**Background**

An aerial survey and lifting operator runs its own fleet of heavy quadcopters and pays for every repair. It carries them by van, often with one person, and fits its own motors, electronics and battery. It needs a folding quadcopter frame, supplied bare.

**Goals**

- 1300 mm between opposite motors, turning 34 inch propellers.
- Take-off mass up to 40 kg, including a 10 kg payload.
- Each motor position carries twice its hover thrust.
- One person folds or unfolds the frame in two minutes without tools. No single action may release an arm, and a dropped arm must not slam.
- Folded: within 800 × 800 mm on the floor and 850 mm high.
- Battery changed without tools.
- Flat payload face of at least 250 × 180 mm, clear of screw heads, for the operator to drill, with 300 mm free below it.
- Stands on a 20° slope, and lands at twice its weight.
- Damaged arms and legs are replaced in the field with hand tools.

**Constraints**

- Bare frame no heavier than 5.5 kg.
- Power units weigh up to 1.5 kg each and clamp on a plain round end, 40 mm across. Their wires, a bundle up to 30 mm thick, must be sheltered all the way to the body.
- Battery: 12S, 30 Ah, 9 kg; 215 to 270 mm long, up to 170 mm wide and 150 mm high. It needs cooling air.
- Flight controllers use 30.5 or 45 mm square M3 patterns.
- Outdoor use, −10 to 40 °C, with dust, wet grass and showers.
- 120 frames a year. Works cost at most 1,100 euros each, with tooling spread over the first year.
- The maker builds drones and light machinery. It has printing, turning, sheet metal, composite, milling, moulding and welding work in house or nearby, and outside foundries, coaters and catalogue suppliers.

## Design

**Loads that size the frame**

1. At 40 kg each motor lifts 40 × 9.81 / 4 = 98 N in hover, so the proof load is 196 N. On the ground a 1.5 kg power unit pulls the other way with 15 N. A landing at twice the weight puts 196 N on each of four legs.

2. The arms lie on the diagonals. Neighbouring rotors then stand 919 mm apart, and 864 mm propellers clear each other by 55 mm. Rigid arms would exceed the 800 mm stowage limit, so all four fold.

**A joint that thrust closes**

3. The arms fold straight down. The pivot is 29 mm under the arm's axis and 370 mm from its end, so proof thrust makes 196 × 0.37 = 73 N·m.
   - Folding down, thrust presses two flat faces together above the pivot.
   - Folding up, the same joint inverted would put 73 / 0.065 = 1.1 kN on the lock in flight.
   - Swinging level, an upright pin would carry the moment, and its play would rock the rotor.

4. The lower half of the root's face stands back 0.3 mm, so contact stays high. With contact at the barrel's top, 51 mm over the pivot, the pivot is pulled with 73 / 0.051 = 1.4 kN. A 6 mm class 12.9 shoulder screw in double shear sees 25 MPa. It runs in two flanged bronze bushes.

5. The pivot nut is set on a spring washer to 6 N·m of friction. Over 90° that absorbs 9.4 J. A power unit that is let go drops 0.40 m and brings 15 × 0.40 = 6 J, and the arm itself adds about 0.3 J. A setting of 4 N·m would absorb 6.3 J and only just take up the fall; 6 N·m still does so after losing a third. With a friction coefficient of 0.2, an estimate, acting 4.5 mm from the axis on two flanges, the nut must press with 6 / (2 × 0.2 × 0.0045) = 3.3 kN. A thin stainless M4 lock nut holds only about 3.1 kN. The screw is therefore 6 mm thick with an M5 thread, and its plain A2-70 nut holds 14.2 × 700 = 9.9 kN, which also leaves force to close the fork. Threadlocker keeps the nut as set, and is renewed whenever the friction is reset. At 90° the tongue's heel lies on the fork's roof. The tube then hangs about 67 mm clear of the payload plate.

6. A hand lever locks each joint. A threaded sleeve would need several turns and could be left half tight. The lever's lock pin draws the arm's hook in and goes 3° past dead centre. The preload is about 400 N, an estimate; the power unit's weight needs only 15 × 0.37 / 0.065 = 85 N. A sprung button in the lever's nose then catches a blade on the arm, so release takes two actions. The lock pin is eccentric by 0.5 mm and takes up scatter and wear.

**Arms and body**

7. The arm is a roll-wrapped carbon tube, 40 × 37 mm. At the socket's mouth proof load gives 196 × 278 / 1683 = 32 MPa. An aluminium tube of that size would also be strong enough, but would weigh about 173 g instead of 100 g. The tube is clamped and keyed by a screw, so a broken one slides out.

8. Each arm ends in a milled aluminium root between two 2 mm carbon plates, 50 mm apart. About the root's middle the moment is 196 × 0.43 = 84 N·m, a push and pull of 84 / 0.052 = 1.6 kN, shared by six M4 screws in each plate. Walls tabbed into both plates key them against racking.

9. Cost decides how the body is made. A moulded shell would save screws, but every 12,000 euros of moulds adds 100 euros to each of 120 frames. Flat panels need no moulds. Only the cover over the electronics hatch is formed, from ABS sheet on one simple tool.

**Battery, payload and legs**

10. A 150 mm high pack does not fit a 50 mm body, and a taller body would need taller roots. The battery therefore lies in a slotted carbon box under the body, which also lowers the centre of mass. The box has 272 mm of clear length, from the latches' screw heads to the end pad, and 185 mm between its corner blocks. Two straps close at the door, each through one of three front slots. The door has stop hinges and two bought over-centre latches.

11. The payload plate hangs on six posts, 56 mm under the box, which leaves room for the operator's nuts. It reaches out to the struts and braces them.

12. The struts splay by 20° to a 678 mm track. Even with all mass at the arms' height, the frame tips only at atan(339 / 612) = 29°. Upright struts on the same seats would tip at 12°.

13. Struts and skids are 20 × 18 mm carbon tube. In a 2 g landing the strut sees 67 N × 357 mm / 270 mm³ = 89 MPa at its collar. The skid sees 196 N × 163 mm / 270 mm³ = 118 MPa beside the tee, with the load at the foam sleeve's middle. Clamps and bolts hold every tube, so each can be replaced.

**Wires**

14. Root, socket and tube leave at least 37 mm for the motor wires. Folding stretches their path across the open joint to about 43 mm in the bundle's middle and 63 mm along its top, so the operator leaves 63 mm of slack. Bare wires would lie open to grass and rubbing there, so a split woven polyester sleeve, 150 mm long, is wrapped round each bundle and taped at its ends. It makes a 30 mm bundle about 33 mm thick, which still passes the bore. The four sleeves come loose in the box and are not drawn. Battery leads rise through two grommets or leave by slots in the door.

**Making 120 sets**

- Plates and panels: routed from 2 and 1.5 mm carbon plate, with tabs and slots that locate each other.
- Tubes: sawn, and drilled in jigs.
- Roots, sockets, levers, posts, collars, leg sockets and tees: milled from 6061-T6 and anodised. Most inside corners suit 10, 12 and 16 mm cutters.
- Corner blocks and door post: sawn bar, drilled and tapped.
- Bushes, lock pins and buttons: turned.
- Bought: screws, standoffs, hinges, latches, grommets, straps and wire sleeves.

**Assembly and field repair**

1. Measure each fork, its tongue and the bushes' flanges, and press the bushes that fit into the socket; clamp and key its tube.
2. Pin the socket to its root, with threadlocker on the pivot nut, and set the friction to a pull of 16 N at the tube's end. Fit the lever and button, and turn the lock pin until the lever snaps over.
3. Fit grommets, standoffs, leg sockets, tray and arm units to the lower plate.
4. Hang the box sides and door, then fit latches, back and floor.
5. Bond the walls into the lower plate; screw on the upper plate and cover.
6. Fit the payload plate, struts, collars and skids. Tighten the clamps on a flat floor.

For a new arm tube, open the lever, take out the key screw and loosen two pinch screws. For a strut, undo both tees on that side and draw them off with the skid; then loosen the socket's and the collar's screws, and the strut slides down and out.

**Against the brief**

- Motor spacing and propellers: met, 1300 mm with 55 mm between propellers, if the motor's axis stands over the tube's end. For a unit whose axis sits further in, the tube must be longer by as much.
- 40 kg, 10 kg payload and double thrust: to be tested. The plates are estimated at 90 MPa with all arms loaded and 185 MPa with one, against 450 MPa.
- Folding in two minutes: to be tested. No tools are needed.
- Two-action release: met, button and lever.
- Dropped arm: to be tested, by dropping an arm with a 1.5 kg power unit on it. Friction takes up 9.4 J and the fall brings 6.3 J, but wear and wet can lower the friction, so the setting needs checking in service.
- Folded size: met for the bare frame, 720 × 723 mm of 800 × 800 mm, and 749 of 850 mm high with the levers up. The tube ends hang 213 mm over the floor, so the propellers must fold.
- Battery fit and change: met without tools for a centred pack, 170 of 185 mm wide and 150 of 161 mm high, but the longest pack has only 2 mm to spare in length. The hinge nuts stand 5 mm inside the door, 2 mm beside the widest pack, so guides must centre it; they aren't in the model yet. Cooling: to be tested.
- Payload face: met, 294 × 210 mm between screw heads for 250 × 180 mm, and 359 mm over the ground for 300 mm.
- Slope: met against tipping, 29° for 20°. The foam's grip on wet grass is to be tested.
- Landing: to be tested. Foam and tube flex are the only springs.
- Repair: met for arms and legs. The walls are bonded, so a cracked one must be cut out.
- Mass: met by estimate, 4.9 of 5.5 kg. The groups and about 50 g of wire sleeves add up to 4.9 kg, over the 4.2 kg design figure, so the first frame is weighed. To reach that figure, roots and plates must be lightened.
- Power units and controllers: met, with 40 mm tube ends and both patterns.
- Wires: met in flight, with a 37 mm passage. Folded, the woven sleeve covers them across the open joint, and how a full 30 mm bundle bends there is to be tested.
- Weather: to be tested. Nothing is sealed; water drains through slots and open tubes. Covers for the wall openings and aerial holes, and protection of the aluminium where it touches carbon, must be settled before release.
- Cost: not costed, so the 1,100 euros aren't shown to be met; the 30 milled fittings, plates, bought parts, tooling and labour must be priced first. Flat panels, stock tubes and bought latches serve it.

The most delicate fit is the fork. Its nominal play is 0.04 mm, while four sizes each vary by ±0.015 mm. With nominal bushes the worst stack would be 0.02 mm tight. A joint that measures tight therefore takes a pair turned with 0.98 mm flanges instead of 1 mm, which adds 0.04 mm and leaves 0.02 mm of play at worst.

design.py (build123d, millimetres) builds the pieces and their assembly, and ends with product, the parts list, where each made piece names the folder of its shop programs. Its other words: bodies: what moves as one, the first standing still; joins: how the copies of a body hold; joints: a tree, each at 0 in the pose drawn; stops: copies that meet at the end of a range; springs: their two ends; order: each copy with the way it comes from, and how far; show: about six seconds of the product at work; carries: the load of its use; yearly: how many are made in a year; spec: the ratings, loads, sizes and flows of such a product; tools: tool points with their payload; tolerances: datums, sizes and fits that matter, by piece. Part 1 of 2:

FILE: design.py
"""Umbrella-folding quadcopter frame, 1300 mm, sold bare: no motors, mounts or electronics.

X runs along the skids, with the battery door at -X. The four arms lie on the diagonals.
"""
from math import asin, atan2, cos, degrees, hypot, radians, sin, sqrt, tan

from build123d import *


# ---- Stock and fits
CARBON_PLATE = "T300 3K twill carbon-epoxy plate, laid 0/45/90/-45, 45 GPa, 450 MPa"
CARBON_TUBE = "roll-wrapped T300 carbon-epoxy tube, laid 0/90 under 3K twill, 70 GPa, 600 MPa"
LAMINATE = "phenolic laminate"  # the shop's nearest grade, for cutting data only: the stock to buy is the carbon above
ALLOY, STAINLESS = "aluminium 6061-T6", "stainless steel 304"
PLATE_T, PANEL_T = 2, 1.5
M3, M4, M5 = 3, 4, 5
M3_CORE, M4_CORE = 2.5, 3.3
M3_FREE, M4_FREE = 3.2, 4.2
M3_WIDE, M4_WIDE = 3.4, 4.5  # jig-drilled holes in sawn tubes
WASHER_T = {M3: 0.5, M5: 1.2}  # ISO 7089; DIN 6796, pressed flat
TUBE_PLAY = 0.15  # a clamp's bore over its stock tube, which may be 0.1 oversize
LEAD_IN, SMALL_EDGE = 0.5, 0.3
SLIT = 1.5
TAB_L, TAB_PLAY, TAB_RELIEF = 20, 0.2, 1.7  # the tabs key the plates together against racking
TAB_SLOT_W, TAB_LEAD_L = PANEL_T + TAB_PLAY, 18
R_MILL_10, R_MILL_12, R_MILL_16 = 5.5, 6.5, 8.5  # inside corners of milled fittings
BLIND_THREAD, BLIND_CORE = 8, 10  # blind M3 holes

# ---- Landing gear
SPLAY = 20
LEG_X, LEG_Y = 85, 134  # where a strut's axis meets the underside of the body
STRUT_D, STRUT_WALL, STRUT_L = 20, 1, 572
SKID_L = 720
SLEEVE_D, SLEEVE_L, SLEEVE_GRIP = 45, 190, 1.5
SLEEVE_WALL = (SLEEVE_D - STRUT_D + SLEEVE_GRIP) / 2
CLAMP_D = 24
CLAMP_BORE = STRUT_D + TUBE_PLAY
LEG_SEAT, LEG_SHOULDER, LEG_MOUTH = 7, 13, 42  # down the strut's axis
LEG_PATTERN, LEG_PATTERN_Y, FLANGE_T, FLANGE_EDGE = 34, -6, 4, 4.5
LEG_WEDGE_W, LEG_WEDGE_Y, LEG_NOSE_Y = 25, -9, 25
LEG_LUG_W, LEG_LUG_OUT, LEG_PINCH_OUT, LEG_PINCH_DOWN = 12, 21, 17, 36
LEG_SAW_D, LEG_SAW_OUT, LEG_SAW_DOWN = 63, 30, 34  # the slit runs on through the wedge, so that the clamp can close
TEE_H, TEE_L = 60, 33
TEE_SEAT, TEE_RELIEF_D, TEE_RELIEF_Z = 20, 18, 12  # the strut ends over the pinch screws, so that they close on the skid
SKID_BORE = STRUT_D + 0.05  # closer than the strut's seat; the slit springs open for an oversize tube
TEE_EAR_W, TEE_PINCH = 16, 13
TEE_BOLT_Z, TEE_SPOT_D, TEE_SPOT_W = 47, 7, 22.8
COLLAR_D, COLLAR_H, COLLAR_DROP = 25, 12, 1
COLLAR_LUG_W, COLLAR_LUG_OUT, COLLAR_PINCH_OUT = 10, 21, 17.5
BRACKET_W, BRACKET_T, BRACKET_L, BRACKET_FLAT = 20, 8, 46, 19
BRACKET_PITCH, BRACKET_SCREW_IN = 12, 36

# ---- Body
BODY_HALF, WALL_OUT, WALL_L = 178, 175, 276
WALL_TABS = (-100, 0, 100)
STANDOFF_AF = 5
END_STANDOFF = (162, 50)
SWITCH_W, SWITCH_H, PLUG_W, PLUG_H, PLUG_PITCH, OPENING_R = 16, 21, 20, 9, 120, 1.5
HATCH_HALF, HATCH_CORNER = 90, 104
AERIAL_HOLES = ((0, -154), (0, 154), (-151, 87), (-151, -87), (-111, 110), (111, -110), (-167, 14), (-151, 14))
MAST_SLOT, MAST_SLOT_L = (-146, -10), 18
DECK_WINDOW, DECK_PORT_L, DECK_PORT_W, DECK_PORT_OUT, WINDOW_R = 56, 80, 36, 68, 8
GROMMET_D, GROMMET_X, GROMMET_Y = 20, -110, 36
TRAY_W, TRAY_PATTERN, TRAY_POST_L, CONTROLLER_PATTERNS = 90, 76, 25, (30.5, 45)
COVER_SHEET, COVER_T = 1.5, 1.2  # before and after forming
COVER_H, COVER_EDGE_R = 41, 3.5
COVER_HALF, COVER_CORNER, COVER_DRAFT = 102, 118, 6
COVER_TOP, COVER_PITCH = 50, 21  # half the flat top; the roof's slope
COVER_PANEL, COVER_PANEL_DEPTH = 76, 1
RIM_W, RIM_H, RIM_R, BRIM_W, COVER_EAR_R = 2, 5, 1.5, 4, 5.5

# ---- Folding joint: X outward from the plane where root and socket meet, Z up from the arm's axis
SPAN, JOINT_R = 1300, 288
ARM_D, ARM_WALL = 40, 1.5  # seat of 40 mm clamp-on power units
BARREL_D = 44
ROOT_L, ROOT_W, ROOT_H, NECK_L = 70, 50, 50, 33
ROOT_PITCH, ROOT_ROWS, ROOT_SCREW_THREAD, ROOT_SCREW_DEPTH = 30, 40, 8, 13
NECK_BORE, ROOT_FRONT_T, NECK_FILLET = 38, 8, 2
ROOT_ROOM_W, ROOT_ROOM_H, ROOT_WINDOW_W, ROOT_TIE = 46, 40, 32, 5
ROOT_BRIDGE = 14  # solid deck over and under the wire way, which leads the neck's push and pull to the screws
ROOT_PORT_L, ROOT_PORT_H, ROOT_PORT_X = 28, 24, -84
FORK_L, EAR_R = 17, 7
JOINT_RELIEF = 0.3  # the lower half of the root's face stands back, so thrust bears far from the pivot
PIVOT_X, PIVOT_Z, PIVOT_D, PIVOT_L, PIVOT_PLAY = -FORK_L / 2, -29, 6, 40, 0.04
PIVOT_HEAD_D, PIVOT_HEAD_H, PIVOT_THREAD_L = 10, 4.5, 9.5
PIVOT_GRIP = PIVOT_L + 1  # longer than the shoulder, so that the nut pinches the fork
TONGUE_W, TONGUE_R, TONGUE_L, FORK_ROOF, FORK_PLAY = 24, 6, 12, 6.5, 0.04
BUSH_D, BUSH_L, BUSH_FLANGE_D, BUSH_FLANGE_T, BUSH_PRESS = 8, 8, 11, 1, 0.03
FORK_W = TONGUE_W + 2 * BUSH_FLANGE_T + FORK_PLAY
STACK_TOLERANCE = 0.015  # plus or minus, on fork, tongue and flanges as finished: the bushed tongue must enter the fork, and the nut close it
FOLD, HEEL_L = 90, 8.5  # the arm stows hanging straight down, with the heel of its tongue flat on the fork's roof
SOCKET_L, TUBE_SEAT, WIRE_BORE = 84, 8, 37
LAND = 22.3  # the narrow flats along the socket's top and bottom
PAD_L, PAD_Z, KEY_X = 26, 24.5, 20
PINCH_W, PINCH_L, PINCH_X, PINCH_Z, PINCH_EDGE = 16, 28, (62, 78), -29, 5
SOCKET_SAW_D, SOCKET_SAW_X, SOCKET_SAW_Z = 63, 48, -50  # the slit's round end
SLOT_L, SLOT_W, SLOT_X, SLOT_Z = 17, 5, 44, 11.5
LUG_W, LUG_R = 20, 6
LEVER_X, LEVER_Z, LEVER_PIN_D, LEVER_LIFT = -10, 35, 4, 55
LEVER_TOP, LEVER_WEB, LEVER_TIP, LEVER_TIP_T = 44, 2.5, 108, 2
CHEEK_W, CHEEK_BACK, CHEEK_FRONT, CHEEK_Z = 30, -18, 23, 28.5
BEAM_W, BEAM_Z = 24, 37
RAMP_FOOT, RAMP_HEAD = 18, 30  # the rising hook slides under this slope and lifts the lever
CHANNEL_W, CHANNEL_END, FLUTE_W, FLUTE_END = LUG_W + 0.4, 21, 16, 65  # under the lever
NOSE_BACK, NOSE_FRONT, NOSE_FLAT, NOSE_Z = 67, 89, 11, 27.5
LOCK_REACH, CAM_R, CAM_ANGLE = 21, 9, 35
LOCK_PIN_D, LOCK_PIN_L, LOCK_PIN_BORE, TOMMY_D = 8, CHANNEL_W - 0.04, 4.1, 2.5
LOCK_THROW = 0.5  # the lock pin is an eccentric sleeve: turned on its screw, it takes up scatter and wear
LOCK_OVER = 0.7  # the shut pin lies this far over the lever's pivot, 3 degrees past dead centre
LOCK_BITE = 0.03  # with all play taken up, this draws the joint's faces together with about 400 N
SINK_D = 9  # ISO 10642 M4
PIN_PRESS, PIN_PLAY = 0.02, 0.03
PIN_SCREW_L, PIN_SCREW_RELIEF = 4, 6
BLADE_T, BLADE_L, BLADE_GAP = 4, 13, 4.6
BLADE_BEVEL, BEVEL_ANGLE = 2.7, 25  # lead-in that pushes the button aside as the lever shuts
BUTTON_X, BUTTON_Z = SOCKET_L - BLADE_L / 2, 33
BUTTON_D, BUTTON_PLAY, BUTTON_NECK, BUTTON_CATCH, BUTTON_TRAVEL = 6, 0.05, 3, 2, 2.8
BUTTON_HEAD_D, BUTTON_HEAD_H, BUTTON_NECK_L, BUTTON_HEEL, BUTTON_TAIL = 8, 1.5, 5.2, -4, -14
KEYHOLE_D, KEYHOLE_W, KEYHOLE_FLARE = 7, 4.2, 0.4
CLIP_GROOVE_D, CLIP_GROOVE_W, CLIP_T = 2.3, 0.7, 0.6  # DIN 6799
SPRING_D, SPRING_WIRE, SPRING_COILS, SPRING_FREE, SPRING_FLOOR = 5, 0.45, 4, 10, -10.7

# ---- Battery box and payload plate
BOX_X, BOX_Y, BOX_H = 144, 102, 166
FLOOR_X, FLOOR_Y = 147, 113
VENT_W, VENT_L, VENT_PITCH, VENT_COUNT, VENT_ROWS = 10, 60, 37, 6, (44, 116)
BACK_X, BACK_VENT_W, BACK_VENT_PITCH, BACK_TABS = 140, 32, 45, (-50, 50)
SIDE_TABS = (-74, 74)
BLOCK_AT = (-112, -37, 37, 112)
BLOCK_L, BLOCK_W, BLOCK_H, BLOCK_STAGGER, BLOCK_SCREW_Z = 14, 8, 12, 7, 8
DOOR_POST_W = 8  # stiffens the edge that carries the keepers
FLOOR_WINDOW_L, FLOOR_WINDOW_W, FLOOR_WINDOW_X = 68, 66, (-32, 68)
PAD_STRIP_L, PAD_STRIP_W, PAD_STRIP_T, PAD_STRIP_Y = 250, 30, 3, 60
END_PAD_L, END_PAD_H, END_PAD_T = 170, 13, 10  # the pack is pushed home against it
# The straps run lengthwise over the pack and close at the door, each through the front slot that suits a pack of 215 to 270 mm
STRAP_W, STRAP_T, STRAP_X, STRAP_Y, STRAP_STEP = 20, 1, 125, 22, 20
DOOR_SILL, DOOR_H = 1, 160  # its top edge passes under the screw heads
LEAD_SLOT_L, LEAD_SLOT_W, LEAD_SLOT_Y, LEAD_SLOT_Z = 34, 11, 36, 131
FITTING_Z, FITTING_PITCH = (51, 108), 20  # latches and hinges over the floor; their screws
HINGE_R, HINGE_L, LEAF_T, LEAF_W, LEAF_HOLE, DOOR_SWING = 2, 30, 1, 16, 11, 110
LATCH_L, LATCH_W, LATCH_H, LATCH_PIN, LATCH_SCREWS, LATCH_LIFT = 43, 12, 10, (8, 2.6), (19, 29), 90
LATCH_WINDOW, LATCH_WINDOW_X, LATCH_EYE_D = (6, 7), 13, 3
LATCH_CRANK, LATCH_OVER = 8, 8  # the bail's pivot on the lever, and its degrees past dead centre
BAIL_D, BAIL_W, BAIL_KNEE, BAIL_BAR = 2, 14.4, (-3, 2.5), (-4, -9)
BAIL_STRETCH, BAIL_SWING = 0.3, 130  # the bail is drawn as it sits; free, it is this much shorter and so draws the door tight
KEEPER_HOLE, HOOK_W = 8, 9
POST_L, POST_W, POST_T, POST_END, POST_WAIST = 56, 16, 8, 12, 9
POST_SLOT_L, POST_SLOT_W, POST_SCREWS, POST_PITCH, POST_Y = 26, 4, 10, 75, 108
PAYLOAD_X, PAYLOAD_Y, PAYLOAD_R = 147, 193, 35

# ---- Heights and lengths that follow
SKID_Z = SLEEVE_D / 2
LEG_RUN = LEG_SEAT + STRUT_L + TEE_SEAT
TRACK_Y = LEG_Y + LEG_RUN * sin(radians(SPLAY))
BELLY = SKID_Z + LEG_RUN * cos(radians(SPLAY))  # underside of the lower plate
DECK = BELLY + PLATE_T
ARM_Z = DECK + ROOT_H / 2
ROOF = DECK + ROOT_H + PLATE_T  # top of the upper plate
FLOOR = BELLY - BOX_H  # top of the box's floor
PAYLOAD_TOP = FLOOR - PLATE_T - POST_L
COLLAR_RUN = (BELLY - PAYLOAD_TOP + PLATE_T + COLLAR_DROP) / cos(radians(SPLAY))
ROOT_BACK = -NECK_L - ROOT_L
ARM_L = SPAN / 2 - JOINT_R - TUBE_SEAT
TONGUE_BACK = PIVOT_X - FORK_ROOF
LUG_TOP = LEVER_Z + LUG_R
WEB_Z = LEVER_TOP - LEVER_WEB  # the shut lever rests here, on the blade
LOCK_X, LOCK_Z = LEVER_X + LOCK_REACH, LEVER_Z + LOCK_OVER
LOCK_SCREW_Z = LOCK_Z + LOCK_THROW
BEVEL_Z = WEB_Z - BLADE_BEVEL / tan(radians(BEVEL_ANGLE))
BUTTON_END = BUTTON_CATCH - BLADE_T / 2  # the end of the barrel that stands in the keyhole
SPRING_L = BUTTON_HEEL - SPRING_FLOOR
DOOR_FACE = -BOX_X - PANEL_T
HINGE_X, HINGE_Y = -BOX_X - HINGE_R + LEAF_T, BOX_Y - PANEL_T + HINGE_R - LEAF_T
HINGE_GAP = HINGE_R + 0.5
KEEPER_X = DOOR_FACE + KEEPER_HOLE
CRANK_ANGLE = atan2(LATCH_PIN[1] - BAIL_BAR[1], LATCH_PIN[0] - BAIL_BAR[0]) - radians(LATCH_OVER)
BAIL_PIN = (LATCH_PIN[0] + LATCH_CRANK * cos(CRANK_ANGLE), LATCH_PIN[1] + LATCH_CRANK * sin(CRANK_ANGLE))
BAIL_SLACK = LATCH_LIFT * (1 - LATCH_CRANK / hypot(BAIL_PIN[0] - BAIL_BAR[0], BAIL_PIN[1] - BAIL_BAR[1]))  # the bail turns so far on its lever as this is lifted

X, Y, Z = Vector(1, 0, 0), Vector(0, 1, 0), Vector(0, 0, 1)
ON_Z = (Align.CENTER, Align.CENTER, Align.MIN)
UNDER_Z = (Align.CENTER, Align.CENTER, Align.MAX)


# ---- Places
def facing(point, way):
    """A place at point whose Z runs along way; a screw's head stands on that side."""
    return Plane(origin=point, z_dir=way).location


def within(frames, places):
    return [frame * place for frame in frames for place in places]


def plan(places):
    return [(place.position.X, place.position.Y) for place in places]


def grid(xs, ys):
    return [(x, y) for x in xs for y in ys]


def pair(pitch, middle=0):
    return (middle - pitch / 2, middle + pitch / 2)


HALVES = [Rot(0, 0, turn) for turn in (0, 180)]
QUARTERS = [Rot(0, 0, 90 * k) for k in range(4)]
JOINTS = [quarter * Rot(0, 0, 45) * Pos(JOINT_R, 0, ARM_Z) for quarter in QUARTERS]
LEGS = within(HALVES, [Pos(x, LEG_Y, BELLY) for x in (-LEG_X, LEG_X)])
LEAN = Rot(SPLAY, 0, 0)
STRUTS = [leg * LEAN for leg in LEGS]
COLLARS = [strut * Pos(0, 0, -COLLAR_RUN) for strut in STRUTS]
TEES = [strut * Pos(0, 0, -LEG_RUN) for strut in STRUTS]
SKIDS = within(HALVES, [Pos(0, TRACK_Y, SKID_Z)])
WALLS = within(QUARTERS, [Pos(-WALL_OUT, 0, DECK) * Plane.YZ.location])
WALL_SLOTS = within(QUARTERS, [Pos(x, WALL_OUT - PANEL_T / 2) for x in WALL_TABS])
BLOCKS = within(HALVES, [Pos(x, PANEL_T - BOX_Y, z) * Rot(0, turn, 0) for z, turn in ((FLOOR, 0), (BELLY, 180)) for x in BLOCK_AT])
FLOOR_BLOCKS = [block for block in BLOCKS if block.position.Z < FLOOR + 1]
DECK_BLOCKS = [block for block in BLOCKS if block.position.Z > FLOOR + 1]
DOOR_POST = Pos(KEEPER_X, PANEL_T - BOX_Y + DOOR_POST_W / 2, FLOOR)
POSTS = [Pos(x, y, PAYLOAD_TOP) for x, y in grid((-POST_PITCH, 0, POST_PITCH), (-POST_Y, POST_Y))]
HINGES = [Pos(HINGE_X, HINGE_Y, FLOOR + z) for z in FITTING_Z]
# A latch's X runs along the door from its corner, its Y out of the door.
LATCHES = [Pos(DOOR_FACE, -BOX_Y, FLOOR + z) * Rot(0, 0, 90) for z in FITTING_Z]

ROOT_SCREWS = grid([-NECK_L - ROOT_L / 2 + k * ROOT_PITCH for k in (-1, 0, 1)], pair(ROOT_ROWS))
LEG_SCREWS = grid(pair(LEG_PATTERN), pair(LEG_PATTERN, LEG_PATTERN_Y))
BLOCK_FOOT = Pos(BLOCK_STAGGER, BLOCK_W / 2)
# The underside of a collar's bracket, level, between its two screws
BRACKET_SEAT = Rot(-SPLAY, 0, 0) * Pos(0, -BRACKET_SCREW_IN, COLLAR_DROP - BRACKET_T)

ROOT_HOLES = plan(within(JOINTS, [Pos(*p) for p in ROOT_SCREWS]))
LEG_HOLES = plan(within(LEGS, [Pos(*p) for p in LEG_SCREWS]))
END_HOLES = grid(pair(2 * END_STANDOFF[0]), pair(2 * END_STANDOFF[1]))
COVER_HOLES = sorted(LEG_HOLES, key=lambda p: hypot(*p))[:4]
TRAY_HOLES = grid(pair(TRAY_PATTERN), pair(TRAY_PATTERN))
GROMMET_HOLES = [(GROMMET_X, y) for y in pair(2 * GROMMET_Y)]
POST_HOLES = plan(within(POSTS, [Pos(x, 0) for x in pair(POST_SCREWS)]))
BRACKET_HOLES = plan(within(COLLARS, [BRACKET_SEAT * Pos(x, 0) for x in pair(BRACKET_PITCH)]))
FITTING_ROWS = [z for middle in FITTING_Z for z in pair(FITTING_PITCH, middle)]


# ---- Sketches
def outline(*corners):
    """A polygon, counter-clockwise; a third number rounds that corner."""
    with BuildSketch() as sketch:
        Polygon(*[corner[:2] for corner in corners], align=None)
        for x, y, radius in (corner for corner in corners if len(corner) == 3):
            fillet(sketch.vertices().sort_by_distance((x, y, 0))[0], radius)
    return sketch.sketch


def ribbed_circle(diameter, ribs, blend):
    """A circle with ribs (width, reach along Y), blended into it."""
    with BuildSketch() as sketch:
        Circle(diameter / 2)
        for width, reach in ribs:
            with Locations((0, reach / 2)):
                Rectangle(width, abs(reach))
        fillet([v for v in sketch.vertices() if abs(hypot(v.X, v.Y) - diameter / 2) < 1e-4 and abs(v.Y) > 1], blend)
    return sketch.sketch


def octagon(half, corner, radius=0):
    """A square of that half width, its corners clipped at that distance from the middle."""
    with BuildSketch() as sketch:
        Rectangle(2 * half, 2 * half)
        chamfer(sketch.vertices(), 2 * half - corner * sqrt(2))
        if radius:
            fillet(sketch.vertices(), radius)
    return sketch.sketch


def tabbed_panel(left, right, height, tabs):
    """A panel that stands on Y = 0, with tabs into the plates under and over it."""
    with BuildSketch() as sketch:
        with Locations(((left + right) / 2, height / 2)):
            Rectangle(right - left, height)
        with Locations([(x, height / 2) for x in tabs]):
            Rectangle(TAB_L, height + 2 * PLATE_T)
        chamfer([v for v in sketch.vertices() if not -1 < v.Y < height + 1], SMALL_EDGE)
        with Locations(grid([x for tab in tabs for x in pair(TAB_L + TAB_RELIEF, tab)], (0, height))):
            Circle(TAB_RELIEF / 2, mode=Mode.SUBTRACT)
    return sketch.sketch


def tab_slot():
    """Its corners are relieved sideways, so that the tab bears on flat ends."""
    with BuildSketch() as sketch:
        Rectangle(TAB_L + TAB_PLAY, TAB_SLOT_W)
        with GridLocations(TAB_L + TAB_PLAY - TAB_RELIEF, TAB_SLOT_W, 2, 2):
            Circle(TAB_RELIEF / 2)
    return sketch.sketch


def body_outline():
    """Both body plates: a square with a tongue over each root block, and slots for the walls' tabs."""
    tip = JOINT_R - NECK_L
    foot = BODY_HALF * sqrt(2) - ROOT_W / 2
    tongue = ((foot, -ROOT_W / 2, 5), (tip, -ROOT_W / 2, 2), (tip, ROOT_W / 2, 2), (foot, ROOT_W / 2, 5))
    corners = [(*plan([quarter * Rot(0, 0, 45) * Pos(x, y)])[0], radius) for quarter in QUARTERS for x, y, radius in tongue]
    with BuildSketch() as sketch:
        add(outline(*corners))
        with Locations(WALL_SLOTS):
            add(tab_slot(), mode=Mode.SUBTRACT)
        with Locations(ROOT_HOLES):
            Circle(M4_FREE / 2, mode=Mode.SUBTRACT)
        with Locations(LEG_HOLES + END_HOLES):
            Circle(M3_FREE / 2, mode=Mode.SUBTRACT)
    return sketch.sketch


def box_slots():
    """The slots for the tabs of the box's sides and back"""
    with BuildSketch() as sketch:
        with Locations(grid(SIDE_TABS, pair(2 * BOX_Y - PANEL_T))):
            add(tab_slot())
        with Locations([(BACK_X + PANEL_T / 2, y) for y in BACK_TABS]):
            add(tab_slot(), rotation=90)
    return sketch.sketch


def blind_m3():
    """Half the section of a blind M3 hole that runs down from Z = 0, to revolve."""
    point = M3_CORE / 2 / tan(radians(59))
    return Plane.XZ * outline((0, 0), (0, -BLIND_CORE - point), (M3_CORE / 2, -BLIND_CORE), (M3_CORE / 2, -BLIND_THREAD), (M3 / 2, -BLIND_THREAD), (M3 / 2, 0))


def round_edges(part, diameter):
    return [e for e in part.edges().filter_by(GeomType.CIRCLE) if abs(2 * e.radius - diameter) < 1e-4]


# ---- Body
def make_upper_plate():
    with BuildPart() as part:
        with BuildSketch():
            add(body_outline())
            add(octagon(HATCH_HALF, HATCH_CORNER, WINDOW_R), mode=Mode.SUBTRACT)
            with Locations(AERIAL_HOLES):
                Circle(M3_FREE / 2, mode=Mode.SUBTRACT)
            with Locations(MAST_SLOT):
                SlotOverall(MAST_SLOT_L, M3_FREE, mode=Mode.SUBTRACT)
        extrude(amount=PLATE_T)
        with BuildSketch():  # lead-ins for the walls' tabs
            with Locations(WALL_SLOTS):
                SlotCenterToCenter(TAB_LEAD_L, TAB_SLOT_W + 2 * LEAD_IN)
        extrude(amount=2 * LEAD_IN, taper=45, mode=Mode.SUBTRACT)
    return part.part


def make_lower_plate():
    with BuildPart() as part:
        with BuildSketch():
            add(body_outline())
            add(box_slots(), mode=Mode.SUBTRACT)
            with Locations(plan([*within(DECK_BLOCKS, [BLOCK_FOOT]), DOOR_POST]) + TRAY_HOLES):
                Circle(M3_FREE / 2, mode=Mode.SUBTRACT)
            with Locations(GROMMET_HOLES):
                Circle(GROMMET_D / 2, mode=Mode.SUBTRACT)
            RectangleRounded(DECK_WINDOW, DECK_WINDOW, WINDOW_R, mode=Mode.SUBTRACT)
            with PolarLocations(DECK_PORT_OUT, 4):
                RectangleRounded(DECK_PORT_W, DECK_PORT_L, WINDOW_R, mode=Mode.SUBTRACT)
        extrude(amount=PLATE_T)
    return part.part


def make_wall():
    with BuildPart() as part:
        extrude(tabbed_panel(-WALL_L / 2, WALL_L / 2, ROOT_H, WALL_TABS), amount=PANEL_T)
    return part.part


def make_front_wall():
    with BuildPart() as part:
        with BuildSketch():
            add(tabbed_panel(-WALL_L / 2, WALL_L / 2, ROOT_H, WALL_TABS))
            with Locations((0, ROOT_H / 2)):  # openings for the buyer's switch and plugs
                RectangleRounded(SWITCH_W, SWITCH_H, OPENING_R, mode=Mode.SUBTRACT)
                with GridLocations(PLUG_PITCH, 0, 2, 1):
                    RectangleRounded(PLUG_W, PLUG_H, OPENING_R, mode=Mode.SUBTRACT)
        extrude(amount=PANEL_T)
    return part.part


def make_controller_tray():
    with BuildPart() as part:
        with BuildSketch():
            RectangleRounded(TRAY_W, TRAY_W, 7)
            for pattern in (TRAY_PATTERN, *CONTROLLER_PATTERNS):  # 30.5 and 45 mm flight-controller patterns
                with GridLocations(pattern, pattern, 2, 2):
                    Circle(M3_FREE / 2, mode=Mode.SUBTRACT)
        extrude(amount=PANEL_T)
    return part.part


def cover_form(under):
    """The cover as a solid, that far under its outer skin: drafted walls, a hipped roof, a sunk panel and a rim."""
    sink = -2 * COVER_EDGE_R
    top = COVER_H - COVER_EDGE_R
    lean, slope = tan(radians(COVER_DRAFT)), tan(radians(COVER_PITCH))
    with BuildPart() as dome:
        loft([Pos(0, 0, z) * octagon(COVER_HALF - COVER_EDGE_R - z * lean, COVER_CORNER - COVER_EDGE_R - z * lean) for z in (sink, top)])
        for z in (sink, top):
            with BuildSketch(Plane.XY.offset(z)):
                Rectangle(*[2 * (COVER_TOP + (top - z) / slope)] * 2)
        loft(mode=Mode.INTERSECT)
        offset(amount=COVER_EDGE_R - under, kind=Kind.ARC)
        split(bisect_by=Plane.XY)
    with BuildPart() as part:
        extrude(octagon(COVER_HALF + RIM_W - under, COVER_CORNER + RIM_W - under, 6 - under), amount=RIM_H - under, taper=COVER_DRAFT)
        fillet(part.edges().group_by(Axis.Z)[-1], RIM_R - under)
        add(dome.part)
        for z, grow in ((-COVER_PANEL_DEPTH, 0), (COVER_PANEL_DEPTH, 4)):
            with BuildSketch(Plane.XY.offset(COVER_H - under + z)):
                RectangleRounded(COVER_PANEL + 2 * grow, COVER_PANEL + 2 * grow, 3 + grow)
        loft(mode=Mode.SUBTRACT)
    return part.part


def make_cover():
    with BuildPart() as part:
        with BuildSketch() as brim:
            add(octagon(COVER_HALF + BRIM_W, COVER_CORNER + BRIM_W, 8))
            with Locations([(x, y - COVER_EAR_R * y / abs(y)) for x, y in COVER_HOLES]):  # screw ears
                SlotCenterToCenter(2 * COVER_EAR_R, 2 * COVER_EAR_R, rotation=90)
            fillet([v for v in brim.vertices() if any(abs(abs(v.X - x) - COVER_EAR_R) < 1e-4 and 1 < (y - v.Y) * y / abs(y) < 2 * COVER_EAR_R for x, y in COVER_HOLES)], 3.2)
            with Locations(COVER_HOLES):
                Circle(M4_FREE / 2, mode=Mode.SUBTRACT)
        extrude(amount=COVER_T)
        add(cover_form(0))
        add(cover_form(COVER_T), mode=Mode.SUBTRACT)
    return part.part


# ---- Folding joint
def make_hinge_root():
    lift = radians(LEVER_LIFT)

    def ramp(z):
        """The lug's back, on which the lifted lever comes to rest."""
        return LEVER_X - (WEB_Z - LEVER_Z - (z - LEVER_Z) * cos(lift)) / sin(lift), z

    with BuildPart() as part:
        extrude(Plane.YZ * ribbed_circle(BARREL_D, [(LUG_W, LUG_TOP)], R_MILL_12), amount=-NECK_L)
        with Locations((-NECK_L - ROOT_L / 2, 0, 0)):
            Box(ROOT_L, ROOT_W, 2 * ROOT_H)
        fillet(part.faces().filter_by(Plane.YZ).sort_by(Axis.X)[1].inner_wires()[0].edges(), NECK_FILLET)
        side = outline((ROOT_BACK, -ROOT_H / 2), (0, -ROOT_H / 2), (0, LUG_TOP), (*ramp(LUG_TOP), LUG_R), (*ramp(ROOT_H / 2), R_MILL_12), (ROOT_BACK, ROOT_H / 2))
        extrude(Plane.XZ * side, amount=BARREL_D, both=True, mode=Mode.INTERSECT)
        ears = outline((-FORK_L, PIVOT_Z - EAR_R, EAR_R), (0, PIVOT_Z - EAR_R, EAR_R), (0, 0), (-FORK_L, 0))
        extrude(Plane.XZ * ears, amount=BARREL_D / 2, both=True)
        with Locations((PIVOT_X, 0, PIVOT_Z + FORK_ROOF)):
            Box(FORK_L, FORK_W, 3 * EAR_R, align=UNDER_Z, mode=Mode.SUBTRACT)
        # Wire way and lightening pockets
        with BuildSketch(Plane.YZ.offset(ROOT_BACK)):
            RectangleRounded(ROOT_ROOM_W, ROOT_ROOM_H, R_MILL_16)
        extrude(amount=ROOT_L - ROOT_FRONT_T, mode=Mode.SUBTRACT)
        with BuildSketch():
            with Locations((ROOT_BACK + ROOT_TIE, 0)):
                RectangleRounded(ROOT_L - ROOT_TIE - ROOT_BRIDGE, ROOT_WINDOW_W, R_MILL_12, align=(Align.MIN, Align.CENTER))
        extrude(amount=ROOT_H, both=True, mode=Mode.SUBTRACT)
        with BuildSketch(Plane.XZ):
            with Locations((ROOT_PORT_X, 0)):
                RectangleRounded(ROOT_PORT_L, ROOT_PORT_H, R_MILL_12)
        extrude(amount=ROOT_W, both=True, mode=Mode.SUBTRACT)
        with Locations(Plane.YZ):
            Hole(NECK_BORE / 2, NECK_L + ROOT_FRONT_T + 1)
        with Locations([facing((x, y, side * ROOT_H / 2), side * Z) for x, y in ROOT_SCREWS for side in (1, -1)]):
            CounterBoreHole(M4_CORE / 2, M4 / 2, ROOT_SCREW_THREAD, ROOT_SCREW_DEPTH)
        with Locations(facing((PIVOT_X, BARREL_D / 2, PIVOT_Z), Y)):
            CounterBoreHole(PIVOT_D / 2, PIVOT_HEAD_D / 2 + 0.5, BARREL_D - PIVOT_GRIP, BARREL_D)
        with Locations(facing((LEVER_X, LUG_W / 2, LEVER_Z), Y)):
            CounterSinkHole((LEVER_PIN_D - PIN_PRESS) / 2, LEVER_PIN_D / 2 + SMALL_EDGE, LUG_W, 90)
        with Locations(facing((0, 0, LEVER_Z), X)):  # for the screw that secures the lever's pin from behind
            CounterBoreHole(M3 / 2, M3_FREE / 2, PIN_SCREW_RELIEF, NECK_L)
        chamfer([e for e in round_edges(part, NECK_BORE) if e.arc_center.X > -1], LEAD_IN)
        Box(2 * JOINT_RELIEF, ROOT_W, ROOT_H, align=UNDER_Z, mode=Mode.SUBTRACT)
    return part.part


def make_arm_socket():
    hook = LOCK_X - LOCK_PIN_D / 2 + LOCK_BITE
    knee = LOCK_Z + CAM_R * tan(radians(CAM_ANGLE / 2))
    blade, lug, low = SOCKET_L - BLADE_L, SOCKET_L - PINCH_L, PINCH_Z - PINCH_EDGE
    side = outline(
        (TONGUE_BACK, PIVOT_Z - HEEL_L, 1), (PIVOT_X + 1.5, PIVOT_Z - HEEL_L, TONGUE_R), (TONGUE_L - 3, -LAND, R_MILL_10),  # heel and tongue
        (lug, -LAND, R_MILL_10), (lug, low, PINCH_EDGE), (SOCKET_L, low, PINCH_EDGE),  # pinch lug
        (SOCKET_L, WEB_Z, 2), (blade, WEB_Z, 2), (blade, LAND, R_MILL_10),  # blade of the safety catch
        (PAD_L + 2, LAND, R_MILL_10), (PAD_L - 1, PAD_Z), (hook, PAD_Z, R_MILL_10),  # pad
        (hook, knee, CAM_R), (hook - (LUG_TOP - knee) * tan(radians(CAM_ANGLE)), LUG_TOP), (0, LUG_TOP),  # cam hook
        (0, PIVOT_Z + TONGUE_R), (TONGUE_BACK + 1, PIVOT_Z + TONGUE_R, TONGUE_R), (TONGUE_BACK, PIVOT_Z - HEEL_L / 3))
    with BuildPart() as part:
        extrude(Plane.YZ * ribbed_circle(BARREL_D, [(BLADE_T, BARREL_D), (PINCH_W, -BARREL_D)], R_MILL_16), amount=SOCKET_L)
        extrude(Plane.YZ * ribbed_circle(BARREL_D, [(LUG_W, BARREL_D)], R_MILL_16), amount=PAD_L)
        extrude(Plane.YZ.offset(TONGUE_L) * ribbed_circle(BARREL_D, [(TONGUE_W, -BARREL_D)], R_MILL_16), amount=-TONGUE_L - FORK_L)
        extrude(Plane.XZ * side, amount=BARREL_D, both=True, mode=Mode.INTERSECT)
        bevel = outline((-BLADE_T / 2, BEVEL_Z), (BLADE_BEVEL - BLADE_T / 2, WEB_Z), (-BLADE_T / 2, WEB_Z))
        extrude(Plane.YZ.offset(blade) * bevel, amount=BLADE_L, mode=Mode.SUBTRACT)
        with Locations(Plane.YZ.offset(SOCKET_L)):
            CounterBoreHole(WIRE_BORE / 2, (ARM_D + TUBE_PLAY) / 2, SOCKET_L - TUBE_SEAT, SOCKET_L)
        chamfer([e for e in round_edges(part, ARM_D + TUBE_PLAY) if e.arc_center.X > SOCKET_L - 1], LEAD_IN)
        chamfer([e for e in round_edges(part, WIRE_BORE) if e.arc_center.X < 1], LEAD_IN)
        with BuildSketch(Plane.XZ):
            with Locations([(SLOT_X, z) for z in pair(2 * SLOT_Z)]):  # lightening slots
                SlotOverall(SLOT_L, SLOT_W)
            with Locations((PIVOT_X, PIVOT_Z)):
                Circle(BUSH_D / 2)
            with Locations([(x, PINCH_Z) for x in PINCH_X]):
                Circle(M4 / 2)
            with Locations((BUTTON_X, BUTTON_Z)):  # keyhole with a flared mouth
                Circle(KEYHOLE_D / 2)
                Rectangle(KEYHOLE_W, WEB_Z, align=(Align.CENTER, Align.MIN))
            with Locations((BUTTON_X, WEB_Z)):
                RegularPolygon(KEYHOLE_W / 2 + KEYHOLE_FLARE, 4)
        extrude(amount=BARREL_D, both=True, mode=Mode.SUBTRACT)
        chamfer([e for e in round_edges(part, BUSH_D) if e.arc_center.X < 0], SMALL_EDGE)
        with Locations([facing((x, PINCH_W / 2, PINCH_Z), Y) for x in PINCH_X]):
            Hole(M4_FREE / 2, PINCH_W / 2)
        with BuildSketch(Plane.XZ):
            SlotCenterPoint((SOCKET_L, SOCKET_SAW_Z), (SOCKET_SAW_X, SOCKET_SAW_Z), SOCKET_SAW_D)
        extrude(amount=SLIT / 2, both=True, mode=Mode.SUBTRACT)
        with Locations((KEY_X, 0, PAD_Z)):
            Hole(M4 / 2, PAD_Z - WIRE_BORE / 2)
    return part.part


def make_lock_lever():
    tip_z = LEVER_TOP - LEVER_TIP_T
    side = outline(
        (CHEEK_BACK, CHEEK_Z, 3), (RAMP_FOOT, CHEEK_Z, 3), (RAMP_HEAD, BEAM_Z, R_MILL_10),
        (NOSE_BACK, BEAM_Z, R_MILL_10), (BUTTON_X - NOSE_FLAT / 2, NOSE_Z, 5), (BUTTON_X + NOSE_FLAT / 2, NOSE_Z, 5), (NOSE_FRONT, tip_z, R_MILL_10),
        (LEVER_TIP, tip_z, 0.8), (LEVER_TIP, LEVER_TOP, 0.8), (CHEEK_BACK, LEVER_TOP, 1))
    with BuildPart() as part:
        extrude(Plane.XZ * side, amount=CHEEK_W / 2, both=True)
        with Locations([(CHEEK_FRONT, y, 0) for y in pair(BEAM_W + CHEEK_W)]):
            Box(LEVER_TIP, CHEEK_W, 2 * LEVER_TOP, align=(Align.MIN, Align.CENTER, Align.MIN), mode=Mode.SUBTRACT)
        with BuildSketch(Plane.XY.offset(WEB_Z)):  # channel, flute and blade slot
            with Locations((CHANNEL_END, 0)):
                RectangleRounded(LEVER_TIP, CHANNEL_W, R_MILL_10, align=(Align.MAX, Align.CENTER))
            with Locations((FLUTE_END, 0)):
                RectangleRounded(LEVER_TIP, FLUTE_W, R_MILL_10, align=(Align.MAX, Align.CENTER))
                Rectangle(LEVER_TIP, BLADE_GAP, align=(Align.MIN, Align.CENTER))
        extrude(amount=-WEB_Z, mode=Mode.SUBTRACT)
        with Locations(facing((LEVER_X, CHEEK_W / 2, LEVER_Z), Y)):
            CounterSinkHole((LEVER_PIN_D + PIN_PLAY) / 2, LEVER_PIN_D / 2 + SMALL_EDGE, CHEEK_W, 90)
        with Locations(facing((LOCK_X, CHEEK_W / 2, LOCK_SCREW_Z), Y)):  # countersunk in one cheek, tapped in the other
            CounterSinkHole(M4_FREE / 2, SINK_D / 2, CHEEK_W / 2, 90)
            Hole(M4 / 2, CHEEK_W)
        with Locations(facing((BUTTON_X, BEAM_W / 2, BUTTON_Z), Y)):
            CounterSinkHole(BUTTON_D / 2, BUTTON_D / 2 + SMALL_EDGE, BEAM_W / 2 - SPRING_FLOOR, 90)
            Hole(M3_FREE / 2, BEAM_W)
    return part.part


def make_lock_pin():
    """Its bore lies off centre. A tommy hole in the thick side turns it while its screw is loose"""
    with BuildPart() as part:
        Cylinder(LOCK_PIN_D / 2, LOCK_PIN_L)
        chamfer(part.edges().filter_by(GeomType.CIRCLE), SMALL_EDGE)
        with Locations((LOCK_THROW, 0, 0)):
            Hole(LOCK_PIN_BORE / 2)
        with Locations(facing((-LOCK_PIN_D / 2, 0, 0), -X)):
            Hole(TOMMY_D / 2, LOCK_PIN_D / 2)
    return part.part


def button_profile():
    """Radius and height of the button's corners from tail to head; height 0 is the middle of the lever."""
    barrel, neck, head = (BUTTON_D - BUTTON_PLAY) / 2, BUTTON_NECK / 2, BUTTON_HEAD_D / 2
    clip, under_head = -BEAM_W / 2, BEAM_W / 2 + BUTTON_TRAVEL
    groove, inner, outer = CLIP_GROOVE_D / 2, clip + CLIP_GROOVE_W - CLIP_T, clip - CLIP_T
    return [(neck - SMALL_EDGE, BUTTON_TAIL), (neck, BUTTON_TAIL + SMALL_EDGE), (neck, outer), (groove, outer), (groove, inner), (neck, inner),
            (neck, BUTTON_HEEL), (barrel - SMALL_EDGE, BUTTON_HEEL), (barrel, BUTTON_HEEL + SMALL_EDGE), (barrel, BUTTON_END - SMALL_EDGE), (barrel - SMALL_EDGE, BUTTON_END),
            (neck, BUTTON_END), (neck, BUTTON_END + BUTTON_NECK_L), (barrel, BUTTON_END + BUTTON_NECK_L), (barrel, under_head), (head, under_head),
            (head, under_head + BUTTON_HEAD_H - LEAD_IN), (head - LEAD_IN, under_head + BUTTON_HEAD_H)]


def make_safety_button():
    corners = button_profile()
    with BuildPart() as part:
        revolve(Plane.XZ * outline((0, corners[0][1]), *corners, (0, corners[-1][1])), Axis.Z)
    return part.part


def make_pivot_bush():
    with BuildPart() as part:
        Cylinder(BUSH_FLANGE_D / 2, BUSH_FLANGE_T, align=ON_Z)
        Cylinder((BUSH_D + BUSH_PRESS) / 2, BUSH_L, align=UNDER_Z)
        Hole(PIVOT_D / 2)
        chamfer(round_edges(part, PIVOT_D) + [e for e in round_edges(part, BUSH_D + BUSH_PRESS) if e.arc_center.Z < -1], SMALL_EDGE)
    return part.part


def tube(diameter, wall, length):
    with BuildPart() as part:
        with BuildSketch():
            Circle(diameter / 2)
            Circle(diameter / 2 - wall, mode=Mode.SUBTRACT)
        extrude(amount=length)
    return part.part


def make_button_spring():
    return tube(SPRING_D, SPRING_WIRE, SPRING_L)


def make_arm_tube():
    with BuildPart() as part:
        add(tube(ARM_D, ARM_WALL, ARM_L))
        with Locations(facing((0, ARM_D / 2, KEY_X - TUBE_SEAT), Y)):
            Hole(M4_WIDE / 2, 4 * ARM_WALL)
    return part.part


# ---- Battery box and payload plate
def box_side(front, fitting_x):
    with BuildPart() as part:
        with BuildSketch():
            add(tabbed_panel(front, BOX_X, BOX_H, SIDE_TABS))
            with Locations([(0, z) for z in VENT_ROWS]), GridLocations(VENT_PITCH, 0, VENT_COUNT, 1):
                SlotOverall(VENT_L, VENT_W, rotation=90, mode=Mode.SUBTRACT)
            with Locations(grid(BLOCK_AT, (BLOCK_SCREW_Z, BOX_H - BLOCK_SCREW_Z)) + grid([fitting_x], FITTING_ROWS)):
                Circle(M3_FREE / 2, mode=Mode.SUBTRACT)
        extrude(amount=PANEL_T)
    return part.part


def make_latch_side():
    return box_side(-BOX_X, KEEPER_X)


def make_hinge_side():
    return box_side(HINGE_X + HINGE_GAP, HINGE_X + LEAF_HOLE)


def make_box_back():
    half = BOX_Y - PANEL_T - TAB_PLAY / 2
    with BuildPart() as part:
        with BuildSketch():
            add(tabbed_panel(-half, half, BOX_H, BACK_TABS))
            with Locations([(0, z) for z in VENT_ROWS]), GridLocations(BACK_VENT_PITCH, 0, 4, 1):
                RectangleRounded(BACK_VENT_W, VENT_L, VENT_W / 2, mode=Mode.SUBTRACT)
        extrude(amount=PANEL_T)
    return part.part


def make_box_floor():
    with BuildPart() as part:
        with BuildSketch():
            RectangleRounded(2 * FLOOR_X, 2 * FLOOR_Y, 3)
            add(box_slots(), mode=Mode.SUBTRACT)
            with Locations(grid(FLOOR_WINDOW_X, [0])):
                RectangleRounded(FLOOR_WINDOW_L, FLOOR_WINDOW_W, WINDOW_R, mode=Mode.SUBTRACT)
            with Locations(grid([STRAP_X, *(k * STRAP_STEP - STRAP_X for k in range(3))], pair(2 * STRAP_Y))):
                SlotCenterToCenter(STRAP_W + 1, M3_FREE, rotation=90, mode=Mode.SUBTRACT)
            with Locations(plan([*within(FLOOR_BLOCKS, [BLOCK_FOOT]), DOOR_POST]) + POST_HOLES):
                Circle(M3_FREE / 2, mode=Mode.SUBTRACT)
        extrude(amount=PLATE_T)
    return part.part


def make_door():
    edge = HINGE_Y - HINGE_GAP
    with BuildPart() as part:
        with BuildSketch():
            with Locations(((edge - BOX_Y) / 2, DOOR_SILL + DOOR_H / 2)):
                RectangleRounded(edge + BOX_Y, DOOR_H, 1.5)
            with Locations([(y, LEAD_SLOT_Z) for y in pair(2 * LEAD_SLOT_Y)]):
                RectangleRounded(LEAD_SLOT_L, LEAD_SLOT_W, 3, mode=Mode.SUBTRACT)
            with Locations(grid([HINGE_Y - LEAF_HOLE], FITTING_ROWS) + grid([y - BOX_Y for y in LATCH_SCREWS], FITTING_Z)):
                Circle(M3_FREE / 2, mode=Mode.SUBTRACT)
        extrude(amount=PANEL_T)
    return part.part


def make_corner_block():
    with BuildPart() as part:
        with Locations((BLOCK_STAGGER / 2, BLOCK_W / 2, 0)):
            Box(BLOCK_L, BLOCK_W, BLOCK_H, align=ON_Z)
        with Locations(BLOCK_FOOT, facing((0, 0, BLOCK_SCREW_Z), Y)):
            Hole(M3 / 2, BLOCK_H)
    return part.part


def make_door_post():
    with BuildPart() as part:
        Box(DOOR_POST_W, DOOR_POST_W, BOX_H, align=ON_Z)
        for end in (Pos(0, 0, BOX_H), Rot(180, 0, 0)):
            revolve(end * blind_m3(), Axis.Z, mode=Mode.SUBTRACT)
        with Locations([facing((0, 0, z), Y) for z in FITTING_ROWS]):
            Hole(M3 / 2, DOOR_POST_W)
    return part.part


def make_end_pad():
    with BuildPart() as part:
        with BuildSketch():
            RectangleRounded(END_PAD_L, END_PAD_H, 2)
        extrude(amount=END_PAD_T)
    return part.part


def make_battery_pad():
    with BuildPart() as part:
        with BuildSketch():
            RectangleRounded(PAD_STRIP_L, PAD_STRIP_W, 5)
        extrude(amount=PAD_STRIP_T)
    return part.part


def make_payload_post():
    with BuildPart() as part:
        with BuildSketch(Plane.XZ):
            with Locations((0, POST_L / 2)):
                Rectangle(POST_W, POST_L)
                with GridLocations(POST_WAIST + POST_W, 0, 2, 1):
                    RectangleRounded(POST_W, POST_L - 2 * POST_END, 3.2, mode=Mode.SUBTRACT)
                SlotOverall(POST_SLOT_L, POST_SLOT_W, rotation=90, mode=Mode.SUBTRACT)
        extrude(amount=POST_T / 2, both=True)
        for x in pair(POST_SCREWS):
            for end in (Pos(x, 0, POST_L), Pos(x, 0, 0) * Rot(180, 0, 0)):
                revolve(end * blind_m3(), Axis((x, 0, 0), Z), mode=Mode.SUBTRACT)
    return part.part


def make_payload_plate():
    with BuildPart() as part:
        with BuildSketch():
            RectangleRounded(2 * PAYLOAD_X, 2 * PAYLOAD_Y, PAYLOAD_R)
            with Locations(POST_HOLES + BRACKET_HOLES):
                Circle(M3_FREE / 2, mode=Mode.SUBTRACT)
        extrude(amount=PLATE_T)
    return part.part


# ---- Landing gear
def make_leg_socket():
    half = LEG_PATTERN / 2 + FLANGE_EDGE
    inner, outer = LEG_PATTERN_Y - half, LEG_PATTERN_Y + half
    flange = outline((-half, inner, FLANGE_EDGE), (half, inner, FLANGE_EDGE), (half, outer - 1, FLANGE_EDGE),
                     (LEG_LUG_W / 2 + 1, LEG_NOSE_Y, 2), (-LEG_LUG_W / 2 - 1, LEG_NOSE_Y, 2), (-half, outer - 1, FLANGE_EDGE))
    shoulder = Plane(LEAN).offset(-LEG_SHOULDER)
    with BuildPart() as part:
        extrude(flange, amount=-2 * LEG_SHOULDER)  # the wedge that the socket stands on
        with Locations((0, LEG_WEDGE_Y, 0)):
            Box(LEG_WEDGE_W, LEG_MOUTH, LEG_MOUTH, align=(Align.CENTER, Align.MIN, Align.MAX), mode=Mode.INTERSECT)
        split(bisect_by=shoulder)
        extrude(flange, amount=-FLANGE_T)
        extrude(shoulder * ribbed_circle(CLAMP_D, [(LEG_LUG_W, LEG_LUG_OUT)], R_MILL_10), amount=LEG_SHOULDER - LEG_MOUTH)
        with Locations(LEAN * facing((0, 0, -LEG_MOUTH), -Z)):
            CounterSinkHole(CLAMP_BORE / 2, CLAMP_BORE / 2 + LEAD_IN, LEG_MOUTH - LEG_SEAT, 90)
        with Locations(LEG_SCREWS):
            Hole(M3_FREE / 2, FLANGE_T)
        with Locations(LEAN * facing((LEG_LUG_W / 2, LEG_PINCH_OUT, -LEG_PINCH_DOWN), X)):
            CounterBoreHole(M3 / 2, M3_FREE / 2, LEG_LUG_W / 2, LEG_LUG_W)
        with BuildSketch(Plane(LEAN * Plane.YZ.location)):
            SlotCenterPoint((LEG_SAW_OUT, -LEG_MOUTH), (LEG_SAW_OUT, -LEG_SAW_DOWN), LEG_SAW_D)
        extrude(amount=SLIT / 2, both=True, mode=Mode.SUBTRACT)
    return part.part

def make_strut_collar():
    """Z runs up the strut. The bracket lies level, under the payload plate."""
    def level(y, z):
        return y * cos(radians(SPLAY)) + z * sin(radians(SPLAY)), z * cos(radians(SPLAY)) - y * sin(radians(SPLAY))

    top, under = COLLAR_H / 2, COLLAR_DROP - BRACKET_T
    knee = (COLLAR_DROP - top * cos(radians(SPLAY))) / sin(radians(SPLAY))
    side = outline((-COLLAR_D / 2 - 1, -top, 3), (COLLAR_LUG_OUT, -top, 3), (COLLAR_LUG_OUT, top, 3), (knee, top, R_MILL_10), level(-BRACKET_L, COLLAR_DROP),
                   (*level(-BRACKET_L, under), 2), (*level(BRACKET_FLAT - BRACKET_L, under), R_MILL_10))
    with BuildPart() as part:
        extrude(ribbed_circle(COLLAR_D, [(COLLAR_LUG_W, COLLAR_D), (BRACKET_W, -BRACKET_L - BRACKET_T)], R_MILL_10), amount=BRACKET_L, both=True)
        extrude(Plane.YZ * side, amount=COLLAR_D, both=True, mode=Mode.INTERSECT)
        Hole(CLAMP_BORE / 2)
        chamfer(round_edges(part, CLAMP_BORE), LEAD_IN)
        with Locations([facing((0, COLLAR_PINCH_OUT, 0), X)] + [BRACKET_SEAT * Pos(x, 0) for x in pair(BRACKET_PITCH)]):
            Hole(M3_FREE / 2, COLLAR_H)
        Box(SLIT, COLLAR_D, COLLAR_D, align=(Align.CENTER, Align.MIN, Align.CENTER), mode=Mode.SUBTRACT)
    return part.part


def tee_ears():
    return outline((-TEE_L / 2, 0), (TEE_L / 2, 0), (TEE_L / 2, TEE_L / 2, TEE_L / 2 - TEE_PINCH), (-TEE_L / 2, TEE_L / 2, TEE_L / 2 - TEE_PINCH))


def make_tee():
    with BuildPart() as part:
        Cylinder(CLAMP_D / 2, TEE_L, rotation=(0, 90, 0))
        Cylinder(CLAMP_D / 2, TEE_H, align=ON_Z)
        extrude(Plane.XZ * tee_ears(), amount=TEE_EAR_W / 2, both=True)
        with Locations([facing((x, 0, 0), x * X) for x in pair(TEE_L)]):
            CounterSinkHole(SKID_BORE / 2, SKID_BORE / 2 + LEAD_IN, TEE_L, 90)
        with Locations((0, 0, TEE_H)):
            CounterSinkHole(CLAMP_BORE / 2, CLAMP_BORE / 2 + LEAD_IN, TEE_H - TEE_SEAT, 90)
            Hole(TEE_RELIEF_D / 2, TEE_H - TEE_RELIEF_Z)
        with Locations([facing((x, TEE_EAR_W / 2, TEE_PINCH), Y) for x in pair(2 * TEE_PINCH)]):
            CounterBoreHole(M3 / 2, M3_FREE / 2, TEE_EAR_W / 2, TEE_EAR_W)
        with Locations([facing((0, y, z), y * Y) for y, z in grid(pair(CLAMP_D), (0, TEE_BOLT_Z))]):  # cross bolts
            CounterBoreHole(M3_FREE / 2, TEE_SPOT_D / 2, (CLAMP_D - TEE_SPOT_W) / 2, CLAMP_D / 2)
        Box(2 * TEE_L, SLIT, TEE_H, align=ON_Z, mode=Mode.SUBTRACT)  # one slit frees both bores
    return part.part


def make_strut():
    with BuildPart() as part:
        add(tube(STRUT_D, STRUT_WALL, STRUT_L))
        with Locations(facing((0, 0, TEE_BOLT_Z - TEE_SEAT), Y)):
            Hole(M3_WIDE / 2, STRUT_D)
    return part.part


def make_skid():
    with BuildPart() as part:
        add(tube(STRUT_D, STRUT_WALL, SKID_L))
        with Locations([facing((0, 0, z), X) for z in pair(2 * LEG_X, SKID_L / 2)]):  # for the tees' cross bolts
            Hole(M3_WIDE / 2, STRUT_D)
    return part.part


def make_foam_sleeve():
    return tube(SLEEVE_D, SLEEVE_WALL, SLEEVE_L)


# ---- Bought parts: fasteners to their standards; standoffs, hinges, latches, grommets and straps to usual sizes
def hexagon(across_flats):
    with BuildSketch() as sketch:
        RegularPolygon(across_flats / 2, 6, major_radius=False)
    return sketch.sketch


def make_cap_screw(size, length):
    head, key = {M3: (5.5, 2.5), M4: (7, 3)}[size]
    with BuildPart() as part:
        Cylinder(head / 2, size, align=ON_Z)
        chamfer(part.edges().sort_by(Axis.Z)[-1], size / 10)
        Cylinder(size / 2, length, align=UNDER_Z)
        extrude(Pos(0, 0, size) * hexagon(key), amount=-size / 2, mode=Mode.SUBTRACT)
    return part.part


def make_button_screw(size, length):
    head, height, key = {M3: (5.7, 1.65, 2), M4: (7.6, 2.2, 2.5)}[size]
    with BuildPart() as part:
        with BuildSketch(Plane.XZ):
            with BuildLine():
                Polyline((key * 0.6, height), (0, height), (0, -length), (size / 2, -length), (size / 2, 0), (head / 2, 0), (head / 2, height * 0.15))
                RadiusArc((head / 2, height * 0.15), (key * 0.6, height), -head * 0.55)
            make_face()
        revolve(axis=Axis.Z)
        extrude(Pos(0, 0, height) * hexagon(key), amount=-height * 0.6, mode=Mode.SUBTRACT)
    return part.part


def make_lock_nut():
    with BuildPart() as part:
        extrude(hexagon(5.5), amount=2.4)
        Cylinder(5.5 * 0.47, 4, align=ON_Z)
        Hole(M3 / 2)
    return part.part


def make_pivot_nut():
    with BuildPart() as part:
        extrude(hexagon(8), amount=4.7)
        Hole(M5 / 2)
    return part.part


def make_washer(size):
    bore, outside = {M3: (3.2, 7), M5: (5.3, 11)}[size]
    return tube(outside, (outside - bore) / 2, WASHER_T[size])


def make_lock_screw():
    with BuildPart() as part:
        Cone(M4 / 2, SINK_D / 2, (SINK_D - M4) / 2, align=UNDER_Z)
        Cylinder(M4 / 2, CHEEK_W, align=UNDER_Z)
        extrude(hexagon(2.5), amount=-1.8, mode=Mode.SUBTRACT)
    return part.part


def make_pin_screw():
    with BuildPart() as part:
        Cylinder(M3 / 2, PIN_SCREW_L, align=UNDER_Z)
        chamfer(part.edges().sort_by(Axis.Z)[0], 0.4)
        extrude(hexagon(1.5), amount=-2, mode=Mode.SUBTRACT)
    return part.part


def make_standoff(length):
    with BuildPart() as part:
        extrude(hexagon(STANDOFF_AF), amount=length)
        for end in (Pos(0, 0, length), Rot(180, 0, 0)):
            revolve(end * blind_m3(), Axis.Z, mode=Mode.SUBTRACT)
    return part.part


def make_pivot_screw():
    with BuildPart() as part:
        Cylinder(PIVOT_HEAD_D / 2, PIVOT_HEAD_H, align=ON_Z)
        Cylinder((PIVOT_D - PIVOT_PLAY) / 2, PIVOT_L, align=UNDER_Z)
        Cylinder(M5 / 2, PIVOT_L + PIVOT_THREAD_L, align=UNDER_Z)
        chamfer(part.edges().filter_by(GeomType.CIRCLE).sort_by(Axis.Z)[-1], 0.4)
        extrude(Pos(0, 0, PIVOT_HEAD_H) * hexagon(3), amount=-2.5, mode=Mode.SUBTRACT)
    return part.part


def make_lever_pin():
    with BuildPart() as part:
        Cylinder(LEVER_PIN_D / 2, CHEEK_W, align=ON_Z)
        chamfer(part.edges().filter_by(GeomType.CIRCLE), LEVER_PIN_D / 10)
    return part.part


def make_e_clip():
    with BuildPart() as part:
        with BuildSketch():
            Circle(3)
            Circle(CLIP_GROOVE_D / 2, mode=Mode.SUBTRACT)
            Rectangle(4, 1.94, align=(Align.MIN, Align.CENTER), mode=Mode.SUBTRACT)
        extrude(amount=CLIP_T)
    return part.part


def make_grommet():
    bore, groove, lip = GROMMET_D / 2 - 2, GROMMET_D / 2, GROMMET_D / 2 + 2
    with BuildPart() as part:
        revolve(Plane.XZ * outline((bore, -2, 1), (lip, -2, 1.5), (lip, 0), (groove, 0), (groove, PLATE_T), (lip, PLATE_T), (lip, PLATE_T + 2, 1.5), (bore, PLATE_T + 2, 1)), Axis.Z)
    return part.part


def make_battery_strap():
    with BuildPart() as part:
        with BuildSketch(Plane.XZ):
            with Locations((0, -PLATE_T / 2)):
                RectangleRounded(2 * STRAP_X + STRAP_T, PLATE_T + 2 * STRAP_T, 1.9)
                RectangleRounded(2 * STRAP_X - STRAP_T, PLATE_T, 0.9, mode=Mode.SUBTRACT)
        extrude(amount=STRAP_W / 2, both=True)
    return part.part


def stop_lug(start, inner):
    """A lug on a hinge's knuckle, 25 degrees wide from that angle."""
    with BuildSketch() as sketch:
        Circle(HINGE_R + 1)
        Circle(inner, mode=Mode.SUBTRACT)
        Polygon((0, 0), *[(LEAF_W * cos(radians(a)), LEAF_W * sin(radians(a))) for a in (start, start + 25)], align=None, mode=Mode.INTERSECT)
    return sketch.sketch


def make_hinge_fixed_leaf():
    with BuildPart() as part:
        with Locations((0, -HINGE_R, 0)):
            Box(LEAF_W, LEAF_T, HINGE_L, align=(Align.MIN, Align.MIN, Align.CENTER))
        Cylinder(HINGE_R, HINGE_L)
        extrude(stop_lug(30, HINGE_R - 0.5), amount=HINGE_L / 2, both=True)
        Box(2 * HINGE_R + 2, 2 * HINGE_R + 2, HINGE_L / 3 + 0.2, mode=Mode.SUBTRACT)
        Cylinder(HINGE_R - LEAF_T - 0.03, HINGE_L)
        with Locations([facing((LEAF_HOLE, 0, z), Y) for z in pair(FITTING_PITCH)]):
            Hole(M3_FREE / 2, LEAF_W)
    return part.part


def make_hinge_moving_leaf():
    with BuildPart() as part:
        with Locations((HINGE_R, 0, 0)):
            Box(LEAF_T, LEAF_W, HINGE_L / 3, align=(Align.MAX, Align.MAX, Align.CENTER))
        with Locations((HINGE_R, -HINGE_GAP, 0)):
            Box(LEAF_T, LEAF_W - HINGE_GAP, HINGE_L, align=(Align.MAX, Align.MAX, Align.CENTER))
        Cylinder(HINGE_R, HINGE_L / 3)
        extrude(stop_lug(55 + DOOR_SWING, HINGE_R - 0.5), amount=HINGE_L / 6, both=True)
        extrude(stop_lug(55 + DOOR_SWING, HINGE_R + 0.1), amount=HINGE_L / 2, both=True)
        Hole(HINGE_R - LEAF_T)
        with Locations([facing((0, -LEAF_HOLE, z), X) for z in pair(FITTING_PITCH)]):
            Hole(M3_FREE / 2, LEAF_W)
    return part.part
